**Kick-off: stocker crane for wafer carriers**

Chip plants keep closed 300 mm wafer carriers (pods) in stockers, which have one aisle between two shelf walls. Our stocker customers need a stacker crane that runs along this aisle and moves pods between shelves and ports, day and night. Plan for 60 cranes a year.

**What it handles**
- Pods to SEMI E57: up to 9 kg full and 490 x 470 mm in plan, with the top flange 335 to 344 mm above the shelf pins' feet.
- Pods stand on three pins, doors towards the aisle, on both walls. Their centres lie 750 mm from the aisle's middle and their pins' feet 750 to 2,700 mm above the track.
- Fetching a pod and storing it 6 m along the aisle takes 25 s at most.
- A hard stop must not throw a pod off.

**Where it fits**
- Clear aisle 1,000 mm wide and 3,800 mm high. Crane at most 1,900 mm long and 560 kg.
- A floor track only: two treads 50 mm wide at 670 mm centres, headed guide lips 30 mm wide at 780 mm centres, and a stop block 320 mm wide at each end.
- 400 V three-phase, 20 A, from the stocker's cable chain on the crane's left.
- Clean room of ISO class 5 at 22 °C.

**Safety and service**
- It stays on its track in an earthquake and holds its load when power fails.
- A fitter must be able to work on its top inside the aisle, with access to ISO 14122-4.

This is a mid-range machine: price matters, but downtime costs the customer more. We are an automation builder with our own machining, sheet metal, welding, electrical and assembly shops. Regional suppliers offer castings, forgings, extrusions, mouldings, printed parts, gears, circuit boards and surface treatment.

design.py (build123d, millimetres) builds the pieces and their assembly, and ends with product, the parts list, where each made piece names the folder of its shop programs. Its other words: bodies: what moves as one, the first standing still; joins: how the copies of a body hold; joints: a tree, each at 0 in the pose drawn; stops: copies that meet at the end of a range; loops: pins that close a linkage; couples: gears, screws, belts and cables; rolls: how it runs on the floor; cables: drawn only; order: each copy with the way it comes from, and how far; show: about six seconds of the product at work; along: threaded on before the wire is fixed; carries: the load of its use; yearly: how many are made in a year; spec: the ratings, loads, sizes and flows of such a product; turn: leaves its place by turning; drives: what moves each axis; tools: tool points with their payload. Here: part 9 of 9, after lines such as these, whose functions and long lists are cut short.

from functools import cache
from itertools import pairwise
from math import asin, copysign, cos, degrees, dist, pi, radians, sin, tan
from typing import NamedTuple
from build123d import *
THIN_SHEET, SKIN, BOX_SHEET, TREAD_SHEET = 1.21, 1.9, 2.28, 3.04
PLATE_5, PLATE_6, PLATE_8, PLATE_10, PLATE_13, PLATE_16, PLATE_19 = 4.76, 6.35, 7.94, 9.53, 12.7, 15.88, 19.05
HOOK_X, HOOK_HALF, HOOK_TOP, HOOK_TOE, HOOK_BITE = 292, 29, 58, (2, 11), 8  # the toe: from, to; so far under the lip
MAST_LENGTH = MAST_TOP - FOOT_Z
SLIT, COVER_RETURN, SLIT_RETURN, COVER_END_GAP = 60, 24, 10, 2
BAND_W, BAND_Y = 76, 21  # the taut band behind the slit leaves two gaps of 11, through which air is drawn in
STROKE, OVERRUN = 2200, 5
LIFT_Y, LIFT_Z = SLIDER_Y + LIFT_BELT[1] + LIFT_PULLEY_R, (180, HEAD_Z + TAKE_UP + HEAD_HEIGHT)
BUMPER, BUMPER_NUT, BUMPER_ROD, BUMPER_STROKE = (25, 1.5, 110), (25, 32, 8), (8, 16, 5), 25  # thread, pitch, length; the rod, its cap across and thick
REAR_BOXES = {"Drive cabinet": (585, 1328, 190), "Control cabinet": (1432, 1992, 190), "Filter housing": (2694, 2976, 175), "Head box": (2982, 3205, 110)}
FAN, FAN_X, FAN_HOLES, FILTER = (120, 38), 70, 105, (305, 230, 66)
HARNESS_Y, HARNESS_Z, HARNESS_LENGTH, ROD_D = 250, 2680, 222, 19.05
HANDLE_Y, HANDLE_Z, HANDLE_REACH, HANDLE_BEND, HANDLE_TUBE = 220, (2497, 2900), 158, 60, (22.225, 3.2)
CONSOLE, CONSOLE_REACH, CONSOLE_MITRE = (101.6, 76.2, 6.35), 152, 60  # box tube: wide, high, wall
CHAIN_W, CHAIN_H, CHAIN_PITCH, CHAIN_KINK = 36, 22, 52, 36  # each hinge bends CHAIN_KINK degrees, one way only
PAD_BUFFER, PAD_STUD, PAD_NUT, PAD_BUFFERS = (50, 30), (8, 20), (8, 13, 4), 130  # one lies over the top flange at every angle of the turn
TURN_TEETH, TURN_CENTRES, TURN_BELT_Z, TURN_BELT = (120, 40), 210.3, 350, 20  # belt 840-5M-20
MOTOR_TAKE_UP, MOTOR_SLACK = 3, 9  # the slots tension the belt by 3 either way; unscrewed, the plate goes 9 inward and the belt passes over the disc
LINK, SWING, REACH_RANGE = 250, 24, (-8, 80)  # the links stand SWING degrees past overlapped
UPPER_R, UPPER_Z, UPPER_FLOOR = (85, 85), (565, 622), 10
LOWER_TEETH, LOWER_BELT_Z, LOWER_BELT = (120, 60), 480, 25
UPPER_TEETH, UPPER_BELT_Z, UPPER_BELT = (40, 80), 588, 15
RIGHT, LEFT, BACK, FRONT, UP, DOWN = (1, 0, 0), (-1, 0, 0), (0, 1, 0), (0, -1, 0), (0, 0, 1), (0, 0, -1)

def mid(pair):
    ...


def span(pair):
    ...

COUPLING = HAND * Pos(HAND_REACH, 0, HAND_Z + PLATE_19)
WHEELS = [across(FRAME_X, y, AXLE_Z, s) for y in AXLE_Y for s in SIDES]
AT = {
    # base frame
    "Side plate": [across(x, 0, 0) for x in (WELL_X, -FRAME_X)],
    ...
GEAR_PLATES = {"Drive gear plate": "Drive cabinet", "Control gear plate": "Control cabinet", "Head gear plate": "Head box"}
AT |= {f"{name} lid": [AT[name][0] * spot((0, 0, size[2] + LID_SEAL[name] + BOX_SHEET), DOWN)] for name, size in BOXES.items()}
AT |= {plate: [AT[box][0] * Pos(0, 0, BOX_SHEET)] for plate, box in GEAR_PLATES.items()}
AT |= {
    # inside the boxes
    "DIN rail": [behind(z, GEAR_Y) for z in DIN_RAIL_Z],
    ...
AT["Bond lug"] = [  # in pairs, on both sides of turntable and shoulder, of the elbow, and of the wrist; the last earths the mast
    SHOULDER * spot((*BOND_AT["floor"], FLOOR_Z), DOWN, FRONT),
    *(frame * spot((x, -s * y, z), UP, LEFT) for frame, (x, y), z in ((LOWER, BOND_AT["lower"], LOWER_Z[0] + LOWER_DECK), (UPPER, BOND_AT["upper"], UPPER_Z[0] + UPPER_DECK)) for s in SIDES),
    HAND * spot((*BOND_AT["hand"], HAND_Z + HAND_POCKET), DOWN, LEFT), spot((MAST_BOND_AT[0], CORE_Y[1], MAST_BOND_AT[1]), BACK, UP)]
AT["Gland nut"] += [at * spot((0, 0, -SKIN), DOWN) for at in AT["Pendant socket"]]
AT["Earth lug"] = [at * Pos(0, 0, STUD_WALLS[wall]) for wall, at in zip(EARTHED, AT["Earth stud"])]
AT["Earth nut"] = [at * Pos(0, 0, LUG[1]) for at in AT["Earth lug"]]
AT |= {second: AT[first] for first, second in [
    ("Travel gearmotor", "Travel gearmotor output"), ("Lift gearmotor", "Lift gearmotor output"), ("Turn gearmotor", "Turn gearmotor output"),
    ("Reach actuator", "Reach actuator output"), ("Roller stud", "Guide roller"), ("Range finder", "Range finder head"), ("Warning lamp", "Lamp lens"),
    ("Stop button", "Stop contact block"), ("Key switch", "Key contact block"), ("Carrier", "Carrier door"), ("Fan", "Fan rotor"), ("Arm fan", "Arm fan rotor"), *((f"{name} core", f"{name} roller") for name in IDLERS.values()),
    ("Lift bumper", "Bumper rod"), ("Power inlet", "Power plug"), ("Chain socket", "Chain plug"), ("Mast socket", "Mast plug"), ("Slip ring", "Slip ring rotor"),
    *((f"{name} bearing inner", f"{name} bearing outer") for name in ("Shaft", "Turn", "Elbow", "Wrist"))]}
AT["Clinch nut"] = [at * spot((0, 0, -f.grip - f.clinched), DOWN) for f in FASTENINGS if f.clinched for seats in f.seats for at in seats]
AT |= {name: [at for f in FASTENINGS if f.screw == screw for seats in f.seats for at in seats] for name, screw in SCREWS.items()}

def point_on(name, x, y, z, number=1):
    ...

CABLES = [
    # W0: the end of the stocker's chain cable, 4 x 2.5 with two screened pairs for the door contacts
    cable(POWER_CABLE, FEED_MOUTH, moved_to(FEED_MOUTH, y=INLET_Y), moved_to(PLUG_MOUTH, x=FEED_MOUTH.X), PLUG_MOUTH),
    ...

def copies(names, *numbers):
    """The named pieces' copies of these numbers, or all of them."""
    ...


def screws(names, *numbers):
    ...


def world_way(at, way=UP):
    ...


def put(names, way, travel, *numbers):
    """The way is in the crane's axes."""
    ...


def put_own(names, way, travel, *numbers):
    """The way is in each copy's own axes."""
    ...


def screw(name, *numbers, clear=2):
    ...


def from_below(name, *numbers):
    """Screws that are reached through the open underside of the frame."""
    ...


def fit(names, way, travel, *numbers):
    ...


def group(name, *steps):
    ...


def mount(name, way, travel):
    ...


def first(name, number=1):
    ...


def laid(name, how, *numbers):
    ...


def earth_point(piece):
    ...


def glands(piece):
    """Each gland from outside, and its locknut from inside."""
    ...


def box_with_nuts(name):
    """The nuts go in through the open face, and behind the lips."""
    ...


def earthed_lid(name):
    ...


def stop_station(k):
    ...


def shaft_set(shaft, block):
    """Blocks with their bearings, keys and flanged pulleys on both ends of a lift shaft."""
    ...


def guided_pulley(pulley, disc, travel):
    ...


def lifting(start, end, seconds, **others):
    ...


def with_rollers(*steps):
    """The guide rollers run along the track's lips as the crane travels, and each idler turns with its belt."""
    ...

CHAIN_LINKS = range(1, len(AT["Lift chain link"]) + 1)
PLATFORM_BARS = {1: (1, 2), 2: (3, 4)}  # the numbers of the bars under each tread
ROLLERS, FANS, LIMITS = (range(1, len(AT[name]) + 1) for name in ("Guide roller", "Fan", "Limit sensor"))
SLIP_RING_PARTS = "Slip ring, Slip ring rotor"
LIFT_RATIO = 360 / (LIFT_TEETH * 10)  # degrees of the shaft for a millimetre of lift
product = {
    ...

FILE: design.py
    "stops": [  # turn and reach meet their pins 0.4 degrees past the controller's ranges
        {"joint": "lift", "at": -OVERRUN, "between": ["Slider-1", "Bumper rod-1"]},
        {"joint": "lift", "at": STROKE + OVERRUN, "between": ["Slider-1", "Bumper rod-3"]},
    ],
    "couples": [
        {"follows": "lift drive", "drive": "lift", "ratio": LIFT_RATIO, "between": ["Lift pulley-1", "Belt clamp-1"], "belt": "Lift belt-1"},
        {"follows": "head pulleys", "drive": "lift drive", "between": ["Lift pulley-4", "Lift pulley-2"], "belt": "Lift belt-2"},
        {"follows": "turn drive", "drive": "turn", "ratio": TURN_TEETH[0] / TURN_TEETH[1], "between": ["Turn motor pulley-1", "Turn pulley-1"], "belt": "Turn belt-1"},
        {"follows": "elbow", "drive": "reach", "ratio": -LOWER_TEETH[0] / LOWER_TEETH[1], "between": ["Elbow hub-1", "Shoulder pulley-1"], "belt": "Lower belt-1"},
        {"follows": "wrist", "drive": "elbow", "ratio": -UPPER_TEETH[0] / UPPER_TEETH[1], "between": ["Wrist hub-1", "Elbow pulley-1"], "belt": "Upper belt-1"},
    ],
    "loops": [{"between": [f"chain link {CHAIN_LINKS[-1]}", "carriage"], "at": (AT["Lift chain end"][0] * Pos(0, 0, CHAIN_W / 2)).position, "axis": RIGHT}],
    "rolls": {"along": FRONT, "wheels": [["travel", "Tyre-1"], ["rear wheels", "Tyre-3"]], "driven_by": "travel"},
    "drives": [
        # 4.77 N m x 15 x 0.9; 2 m/s. The grip of the front tyres allows ramps of 0.8 m/s2, which take 50 N m
        {"joint": "travel", "by": copies("Travel gearmotor, Travel gearmotor output"), "rated": 64, "peak": 190, "speed": 1150, "brake": True},
        # 4.77 N m x 20 x 0.9 on a radius of 63.7; weight and ramps of 2 m/s2 take 1250 N
        {"joint": "lift", "by": copies("Lift gearmotor, Lift gearmotor output"), "rated": 1350, "peak": 4000, "speed": 1000, "brake": True},
        # 0.64 N m x 30 x 0.7 x 3; the peak is what the belt bears
        {"joint": "turn", "by": copies("Turn gearmotor, Turn gearmotor output"), "rated": 40, "peak": 90, "speed": 180, "brake": True},
        # The peak pulls 1570 N on the lower belt: 60 N on each of the 26 teeth in mesh, which bear 90
        {"joint": "reach", "by": copies("Reach actuator, Reach actuator output"), "rated": 35, "peak": 150, "speed": 120, "brake": False},
        *[{"joint": f"fan {k}", "by": copies("Fan, Fan rotor", k), "rated": 0.03, "peak": 0.06, "speed": 33000, "brake": False} for k in FANS],
        {"joint": "arm fan", "by": copies("Arm fan, Arm fan rotor"), "rated": 0.003, "peak": 0.006, "speed": 66000, "brake": False},
    ],
    "tools": [{"on": "Hand-1", "at": COUPLING.position, "payload_kg": 10}],
    "carries": [{"on": ["Platform-1"], "newtons": 1000}, {"on": ["Ladder rung-5"], "newtons": 1000}, {"on": ["Fall anchor-1"], "newtons": 6000}],  # a fitter with tools; an arrested fall
    "cables": CABLES,
    "order": [
        # base frame
        *first("Side plate"), *[step for name in ("Mast bulkhead", "Rear bulkhead", "Well rib", "Cross tube") for step in put(name, LEFT, 100)],
        *put("Side plate", LEFT, 100, 2), *put("Sill tube", UP, 160), *put("Front plate", FRONT, 20), *put("Rear plate", BACK, 20), *put("Tow lug", FRONT, 20), *put("Stay pad", UP, 20),
        *put("Tower front", UP, 120), *put("Front top plate, Rear top plate", UP, 140), *put("Deck", UP, 20), *put("Tower cheek", RIGHT, 60, 1), *put("Tower cheek", LEFT, 60, 2),
        *put("Deck dowel", UP, 12), *put_own("Grommet, Bulkhead grommet", UP, 14), *put("Loom clip", DOWN, 190), *from_below("Loom clip"), *fit("Feed clip", UP, 20, 1, 2, 3, 4, 5), *glands("Rear top plate"), *earth_point("Side plate"),
        # lift drive
        *group("lift drive", first("Lift shaft"), put_own("Drive key", RIGHT, 10, 2), put("Lift gearmotor, Lift gearmotor output", RIGHT, 220), shaft_set(1, "Bearing block"), put("Set screw", UP, 60, 2)),
        *mount("lift drive", DOWN, 240),
        *[{"put": [copy], "path": [[0, 32, 0], [0, 0, (at.position.Z - LIFT_Z[0]) / 2], [1.6 * at.position.X, 0, 0], [0, 0, -300]]} for copy, (_, at) in screws("Bearing block", 1, 2).items()],
        *put("Gearmotor packer", DOWN, 240, 2), *screw("Lift gearmotor"),
        # travel
        *put("Sensor splitter", DOWN, 220, 2), *from_below("Sensor splitter", 2), *put("Track switch", DOWN, 70), *from_below("Track switch"),
        *put("Gearmotor packer", DOWN, 170, 1), *put("Travel gearmotor, Travel gearmotor output", DOWN, 170), *screw("Travel gearmotor"),
        *group("drive axle", first("Axle"), put_own("Drive key", RIGHT, 10, 1)), *mount("drive axle", LEFT, 790), *put("Axle", LEFT, 790, 2), *put_own("Axle shim", UP, 130),
        *[step for k, at in enumerate(WHEELS, 1) for step in group(f"axle bearing {k}", first("Axle housing", k), put_own("Shaft bearing inner, Shaft bearing outer", DOWN, 25, k), put_own("Circlip", DOWN, 8, k))
          + mount(f"axle bearing {k}", world_way(at), 130)],
        *screw("Axle housing"), *[{"put": copies("Hub key", k), "path": [[0, 10, 0], world_way(at, (0, 0, 120))]} for k, at in enumerate(WHEELS, 1)],
        *[step for k, at in enumerate(WHEELS, 1) for step in group(f"wheel {k}", first("Wheel hub", k), laid("Tyre", "poured", k)) + mount(f"wheel {k}", world_way(at), 120)],
        *fit("End washer", UP, 60, 1, 2, 3, 4), *put("Set screw", UP, 170, 1),
        *[{"put": [copy], "path": [world_way(at, (-HOOK_BITE - 1, 0, 0)), [0, copysign(110, at.position.Y), 0]]} for copy, at in zip(copies("Anti-tip hook"), AT["Anti-tip hook"])], *screw("Anti-tip hook"),
        *fit("Roller bracket, Front guide bracket, Rear guide bracket", RIGHT, 100), *put("Roller stud, Guide roller", DOWN, 25), *put("Roller nut", UP, 20),
        # mast
        *[step for k in (1, 2) for step in group(f"console {k}", first("Console plate", k), put_own("Console", UP, 10, k))],
        *[step for k in (1, 2) for step in group(f"handle {k}", first("Grab handle", k), put_own("Handle foot", DOWN, 10, 2 * k - 1, 2 * k))],
        *group("harness bar", first("Harness plate"), put("Harness bar", RIGHT, 20)),
        *[step for k in LIMITS for step in group(f"limit sensor {k}", first("Sensor holder", k), put_own("Limit sensor", UP, 25, k), put_own("Sensor nut", UP, 45, len(AT["Sensor nut"]) - len(LIMITS) + k))],
        *group("mast", first("Mast"), put("Foot plate", DOWN, 20), fit("Lift rail", UP, 100), put("Guide block", UP, MAST_LENGTH),
               fit("Head plate", UP, 20), put_own("Lift bumper, Bumper rod", DOWN, 55), put_own("Bumper nut", UP, BUMPER[2]),
               put_own("Proximity sensor", UP, 70, 3, 4), put_own("Belt sensor", DOWN, 60), put_own("Sensor nut", UP, 40, 5, 6), fit("Sensor splitter", UP, 50, 4),
               [{"put": copies("Sensor nut", k), "path": [[0, 15, 0], [0, 0, 40]]} for k in (3, 4)],
               *(mount(f"limit sensor {k}", FRONT, 130) for k in LIMITS), screw("Sensor holder"), fit("Mast socket, Mast plug", UP, 20),
               fit("Cable clip", UP, 50, 1, 2, 3, 4, 5), fit("Cable entry", UP, 20, 5), put_own("Mast grommet, Grease plug", UP, 10), glands("Mast"), fit("Bond lug", UP, 50, 7),
               [{"put": [plate], "path": [world_way(at, (0, 0, -20)), [0, 100, 0]]} for plate, at in zip(copies("Nut plate, Nut strip"), AT["Nut plate"] + AT["Nut strip"])],
               mount("harness bar", RIGHT, 20), screw("Harness plate"), mount("handle 1", RIGHT, 20), mount("handle 2", LEFT, 20), screw("Handle foot"),
               mount("console 1", RIGHT, 20), mount("console 2", LEFT, 20), screw("Console plate"), fit("Fall anchor", UP, 20)),
        *mount("mast", UP, BUMPER[2]), *screw("Foot plate"),
        *put("Jack stud", UP, 20), *put("Jack nut", UP, 70, 1, 2, 3, 4), *put("Jack nut", UP, 50, 5, 6, 7, 8),
        *group("head shaft", first("Lift shaft", 2), shaft_set(2, "Head block")), *mount("head shaft", UP, 50), *put("Jack nut", UP, 100, 9, 10, 11, 12),
        *group("neck", first("Neck"), put("Carriage dowel", BACK, 14, 1, 2), put("Carriage dowel", FRONT, 14, 3, 4)),
        # The clamps' screws are tightened only once the belts' ends are in
        *group("slider", first("Slider"), fit("Belt clamp", UP, 20)), *mount("slider", FRONT, 100), *screw("Slider"),
        *group("seal band", first("Seal band"), put("Band anchor", FRONT, 10), screw("Seal band")), *mount("seal band", FRONT, 40), *screw("Band anchor"),
        *mount("neck", FRONT, 50), *screw("Neck"),
        *laid("Lift belt", "threaded"), *fit("Pulley guard", DOWN, 350),
        *put("Mast front cover", FRONT, 60), *screw("Mast front cover"), *fit("Head cover", DOWN, 210),
        {"put": copies("Mast rear cover"), "path": [[0, 6, 0], [-10, 0, 0], [0, HARNESS_LENGTH + 20, 0]]}, *screw("Mast rear cover"), *fit("Mast hatch", UP, 20),
        *group("turntable", first("Turntable"), put("Turn stop pin", DOWN, 30), put("Reach stop pin", UP, 20)),
        *group("shoulder post", first("Shoulder post"), put("Shoulder dowel", DOWN, 22)),
        *group("turn motor", first("Motor plate"), fit("Turn gearmotor, Turn gearmotor output", DOWN, 50), put_own("Motor key", RIGHT, 10),
               guided_pulley("Turn motor pulley", "Motor disc", 30), fit("Motor washer", UP, 10)),
        *group("floor", first("Housing floor"), glands("Housing floor"),
               earth_point("Housing floor"), fit("Arm fan, Arm fan rotor", UP, 10), fit("Arm filter", UP, 10), fit("Sensor splitter", UP, 10, 3), fit("Cable clip", UP, 10, 10), fit("Bond lug", UP, 10, 1)),
        *box_with_nuts("Junction box"),
        *[step for k in (1, 2) for step in group(f"lamp {k}", first("Lamp bracket", k), fit("Warning lamp, Lamp lens", UP, 10, k), fit("Cable clip", UP, 10, 5 + k))],
        *group("carriage", first("Drive housing"), put("Turn bearing inner, Turn bearing outer", UP, 30), fit("Clamp ring", UP, 10), mount("turntable", UP, 45), put("Turn hub", DOWN, 60), fit("Turn pulley", DOWN, 60),
               fit("Reach actuator, Reach actuator output", UP, 90), mount("shoulder post", DOWN, 190), screw("Shoulder post"), laid("Turn belt", "wound"),
               [{"put": ["@turn motor"], "path": [[0, -MOTOR_SLACK, 0], [0, 0, -60]]}], screw("Motor plate"), mount("floor", DOWN, 170), screw("Housing floor"),
               fit("Motor cover", DOWN, 140), put("Carriage dowel", BACK, 14, 5, 6), put("Carriage plate", BACK, 20), screw("Drive housing"),
               fit("Turn sensor", UP, 40), fit("Prop lug", UP, 10), fit("Chain socket, Chain plug", UP, 10),
               mount("Junction box", FRONT, 20), screw("Junction box"), fit("Box entry", UP, 65), put_own("Board spacer", UP, 75), fit("Carriage board", UP, 40),
               mount("lamp 1", FRONT, 80), mount("lamp 2", FRONT, 80), screw("Lamp bracket"),
               # The carriage is wired up to its socket, and only then closed
               fit("Cable clip", UP, 20, 8, 9), fit("Cable cover", UP, 10), fit("Junction box lid", DOWN, 30), put_own("Light pipe", UP, 30)),
        {"put": ["@carriage"], "path": [[0, -20, 0], [0, 0, 250], [0, -500, 0]]}, *screw("Carriage plate"),
        # arm
        *fit("Lower link", UP, 80), *fit("Bond lug", UP, 90, 2, 3), *put(SLIP_RING_PARTS, UP, 80, 1), *put_own("Shoulder key", RIGHT, 10), *guided_pulley("Shoulder pulley", "Shoulder disc", 80), *put("Shoulder locknut", UP, 50),
        *fit("Elbow post", UP, 100), *put("Elbow bearing inner, Elbow bearing outer", UP, 145, 1), *put("Elbow spacer", UP, 130), *put("Elbow hub", UP, 145), *put("Elbow bearing inner, Elbow bearing outer", UP, 85, 2),
        *put("Elbow locknut", UP, 70), *laid("Lower belt", "wound"), *fit("Idler core, Idler roller", UP, 85), *put("Lower gasket", UP, 65), *fit("Lower lid", UP, 65),
        *group("upper link", first("Upper link"), fit("Wrist post", UP, 50), fit("Bond lug", UP, 50, 4, 5)), *mount("upper link", UP, 60), *screw("Upper link"),
        *put(SLIP_RING_PARTS, UP, 50, 2, 3), *put_own("Post key", RIGHT, 10), *guided_pulley("Elbow pulley", "Elbow disc", 40), *put("Pulley locknut", UP, 20),
        *put("Wrist bearing inner, Wrist bearing outer", UP, 50, 1), *put("Wrist spacer", UP, 40), *put("Wrist hub", UP, 50), *put("Wrist bearing inner, Wrist bearing outer", UP, 30, 2),
        *put("Wrist locknut", UP, 15), *laid("Upper belt", "wound"), *fit("Small idler core, Small idler roller", UP, 50), *put("Upper gasket", UP, 15), *fit("Upper lid", UP, 15), *put("Fold target", UP, 10),
        *group("hand", first("Hand"), fit("Coupling pin", UP, 12), fit("Seating sensor, Slot sensor, Fold sensor", DOWN, 22), fit("Sensor splitter", UP, 12, 1), fit("Bond lug", UP, 12, 6),
               fit("Reader hood", UP, 10), put_own("Tag reader", UP, 40), put_own("Set screw", UP, 22, 3)), *mount("hand", UP, 20), *screw("Hand"),
        # top of the carriage
        *fit("Camera", UP, 20), *put("Chain bracket", RIGHT, 200), *screw("Chain bracket"), *fit("Crossbar", UP, 20),
        # boxes, chains and platforms
        *put("Ladder packer", BACK, 10),
        *[step for k in (1, 2) for step in group(f"ladder bracket {k}", first("Ladder bracket", k), put("Ladder web", UP, 50, k)) + mount(f"ladder bracket {k}", BACK, 30)], *screw("Ladder bracket"),
        *[step for name in ("Supply box", *REAR_BOXES) for step in box_with_nuts(name) + mount(name, world_way(AT[name][0]), 130) + screw(name)],
        *group("drive gear", first("Drive gear plate"), fit("DIN rail", UP, 10, 1, 2), fit("Cable entry", UP, 10, 1), fit("Large amplifier, Small amplifier", UP, 10),
               put("Breaker, Contactor", RIGHT, 300), put("Terminal row", RIGHT, 300, 1), fit("Cable comb", BACK, 10)),
        *group("control gear", first("Control gear plate"), fit("DIN rail", UP, 10, 3, 4, 5), fit("Cable entry", UP, 10, 2, 3),
               put("Control breaker, Power supply, Safety relay, Controller", RIGHT, 300), put("Terminal row", RIGHT, 300, 2)),
        *group("head gear", first("Head gear plate"), fit("DIN rail", UP, 10, 6), fit("Cable entry", UP, 10, 4), put("Head terminals", RIGHT, 300)),
        *[step for name in ("drive gear", "control gear", "head gear") for step in mount(name, BACK, 200)], *screw(", ".join(GEAR_PLATES)),
        *[step for name in ("Supply box", "Drive cabinet", "Control cabinet") for step in earth_point(name)],
        *fit("Line filter, Brake resistor", UP, 130), *laid("Corner seal", "poured"), *fit("Fan, Fan rotor", UP, 180), *fit("Power inlet, Power plug", UP, 120),
        *fit("Feed arm", RIGHT, 20), *fit("Feed chain end", DOWN, 10),
        *group("filter", first("Filter housing lid"), put_own("Filter gasket", UP, 30), fit("Filter", UP, 30)), *mount("filter", BACK, 80), *screw("Filter housing lid"),
        *[step for name in ("Supply box lid", "Drive cabinet lid", "Control cabinet lid") for step in earthed_lid(name)], *fit("Head box lid", DOWN, 30),
        *fit("Rear duct", DOWN, 110), *fit("Shelf sensor", UP, 10),
        *group("side duct", first("Side duct"), glands("Side duct"), stop_station(2), put_own("Key switch", UP, 20), put_own("Key contact block", DOWN, 16)), *mount("side duct", LEFT, 20), *screw("Side duct"),
        *group("stop box", first("Stop box"), stop_station(1)), *mount("stop box", LEFT, 30), *screw("Stop box"),
        *put("Right stay", RIGHT, 30), *put("Left stay", LEFT, 30), *screw("Right stay, Left stay"),
        *fit("Isolator bracket", RIGHT, 20), *fit("Isolator", UP, 120), *fit("Feed clip", UP, 20, 6, 7, 8, 9),
        *fit("Chain trough", RIGHT, 100), *laid("Head chain anchor, Head chain link, Head chain end", "opened"), *screw("Head chain anchor, Head chain end"),
        *laid("Lift chain anchor, Lift chain link, Lift chain end", "opened"), *screw("Lift chain anchor, Lift chain end"),
        *[step for k, pair in PLATFORM_BARS.items() for step in group(f"platform {k}", first("Platform", k), *(put(bar, DOWN, 40, *pair) for bar in ("Stringer", "Bearer", "Outrigger")))
          + mount(f"platform {k}", UP, 20)], *screw("Platform", clear=CONSOLE[1]), *fit("Chain hood", DOWN, 30),
        # base fittings, covers and ladder
        *fit("Buffer, Data link, Range finder, Range finder head", UP, 100), *put_own("Proximity sensor", UP, 70, 1, 2), *put_own("Sensor nut", UP, 50, 1, 2),
        *fit("Front cover", DOWN, 450), *fit("Front hatch", UP, 10), *fit("Rear cover", DOWN, 450), *fit("Feed shelf", DOWN, 30),
        *[step for name in ("Front wheel housing", "Rear wheel housing") for k in (1, 2) for step in fit(name, RIGHT, 250, k)],
        *group("ladder", first("Ladder stile"), put("Ladder rung", LEFT, 10), put("Ladder stile", LEFT, 10, 2), put_own("Stile plug", UP, 14), put_own("Rivet nut", UP, 20)), *mount("ladder", BACK, 60), *put_own("Star knob", UP, 35),
        # The retainer is set over a carrier
        *put("Carrier, Carrier door", UP, 13),
        *group("retainer", first("Retainer arm"), put("Retainer post", DOWN, 10), fit("Retainer pad", DOWN, 10),
               *(group(f"pad buffer {k}", first("Retainer buffer", k), put("Retainer nut", UP, PAD_STUD[1], k)) + mount(f"pad buffer {k}", DOWN, PAD_STUD[1]) for k in (1, 2))),
        *mount("retainer", UP, 20), *screw("Retainer arm"), *fit("Crossbar cap", DOWN, 40),
    ],
    "show": with_rollers(
        *lifting(0, 18, 1.9, travel=(0, 360), reach=(0, REACH_RANGE[0])),
        {"move": {"turn": 180}, "seconds": 1.1},
        {"move": {"reach": 70}, "seconds": 0.8},
        *lifting(18, 19, 0.4),
        {"move": {"reach": REACH_RANGE[0]}, "seconds": 0.8},
        *lifting(19, 0, 2, travel=(360, 0), turn=(180, 0), reach=(REACH_RANGE[0], 0)),
    ),
    "spec": {
        "grams": 450000,
        "volts": 400,
        "watts": 4000,
        "wafer": 300,
        "size": [1680, 900, 3250],
        # about 150 cubic metres an hour against the filter's 200 Pa: in beside the seal band, through the webs and the fans, to the filter's face
        "flows": [{"of": "air", "bar": 0, "in": [SLIT / 2 + SKIN / 2, mid((SLIT_RETURN, BAND_Y)), mid(REAR_BOXES["Filter housing"])], "out": point_on("Filter", 0, 0, FILTER[2]), "bore": 8},
                  # from the upper link, through both posts, the drive housing and the arm fan, to its filter's face
                  {"of": "air", "bar": 0, "in": point_on("Upper link", LINK / 2, 0, span(UPPER_Z) - 10), "out": point_on("Arm filter", 0, 0, -PLATE_8 / 2), "bore": 5}],
        "loads": [{"on": "Hand-1", "newtons": 100, "way": DOWN, "at": COUPLING.position}, {"joint": "lift drive", "newton_metres": 86}, {"joint": "travel", "newton_metres": 64},
                  # a fitter who slips and grabs a handhold
                  {"on": "Harness bar-1", "newtons": 1000, "way": DOWN, "at": point_on("Harness bar", 0, 0, HARNESS_LENGTH - 20)},
                  {"on": "Grab handle-1", "newtons": 1000, "way": BACK, "at": point_on("Grab handle", HANDLE_BEND - span(HANDLE_Z) / 2, 0, HANDLE_REACH)}],
        "mates": [["Hand-1", "load port", COUPLING.position, UP], ["Carrier-1", "FOUP base", COUPLING.position, UP]],
    },
}
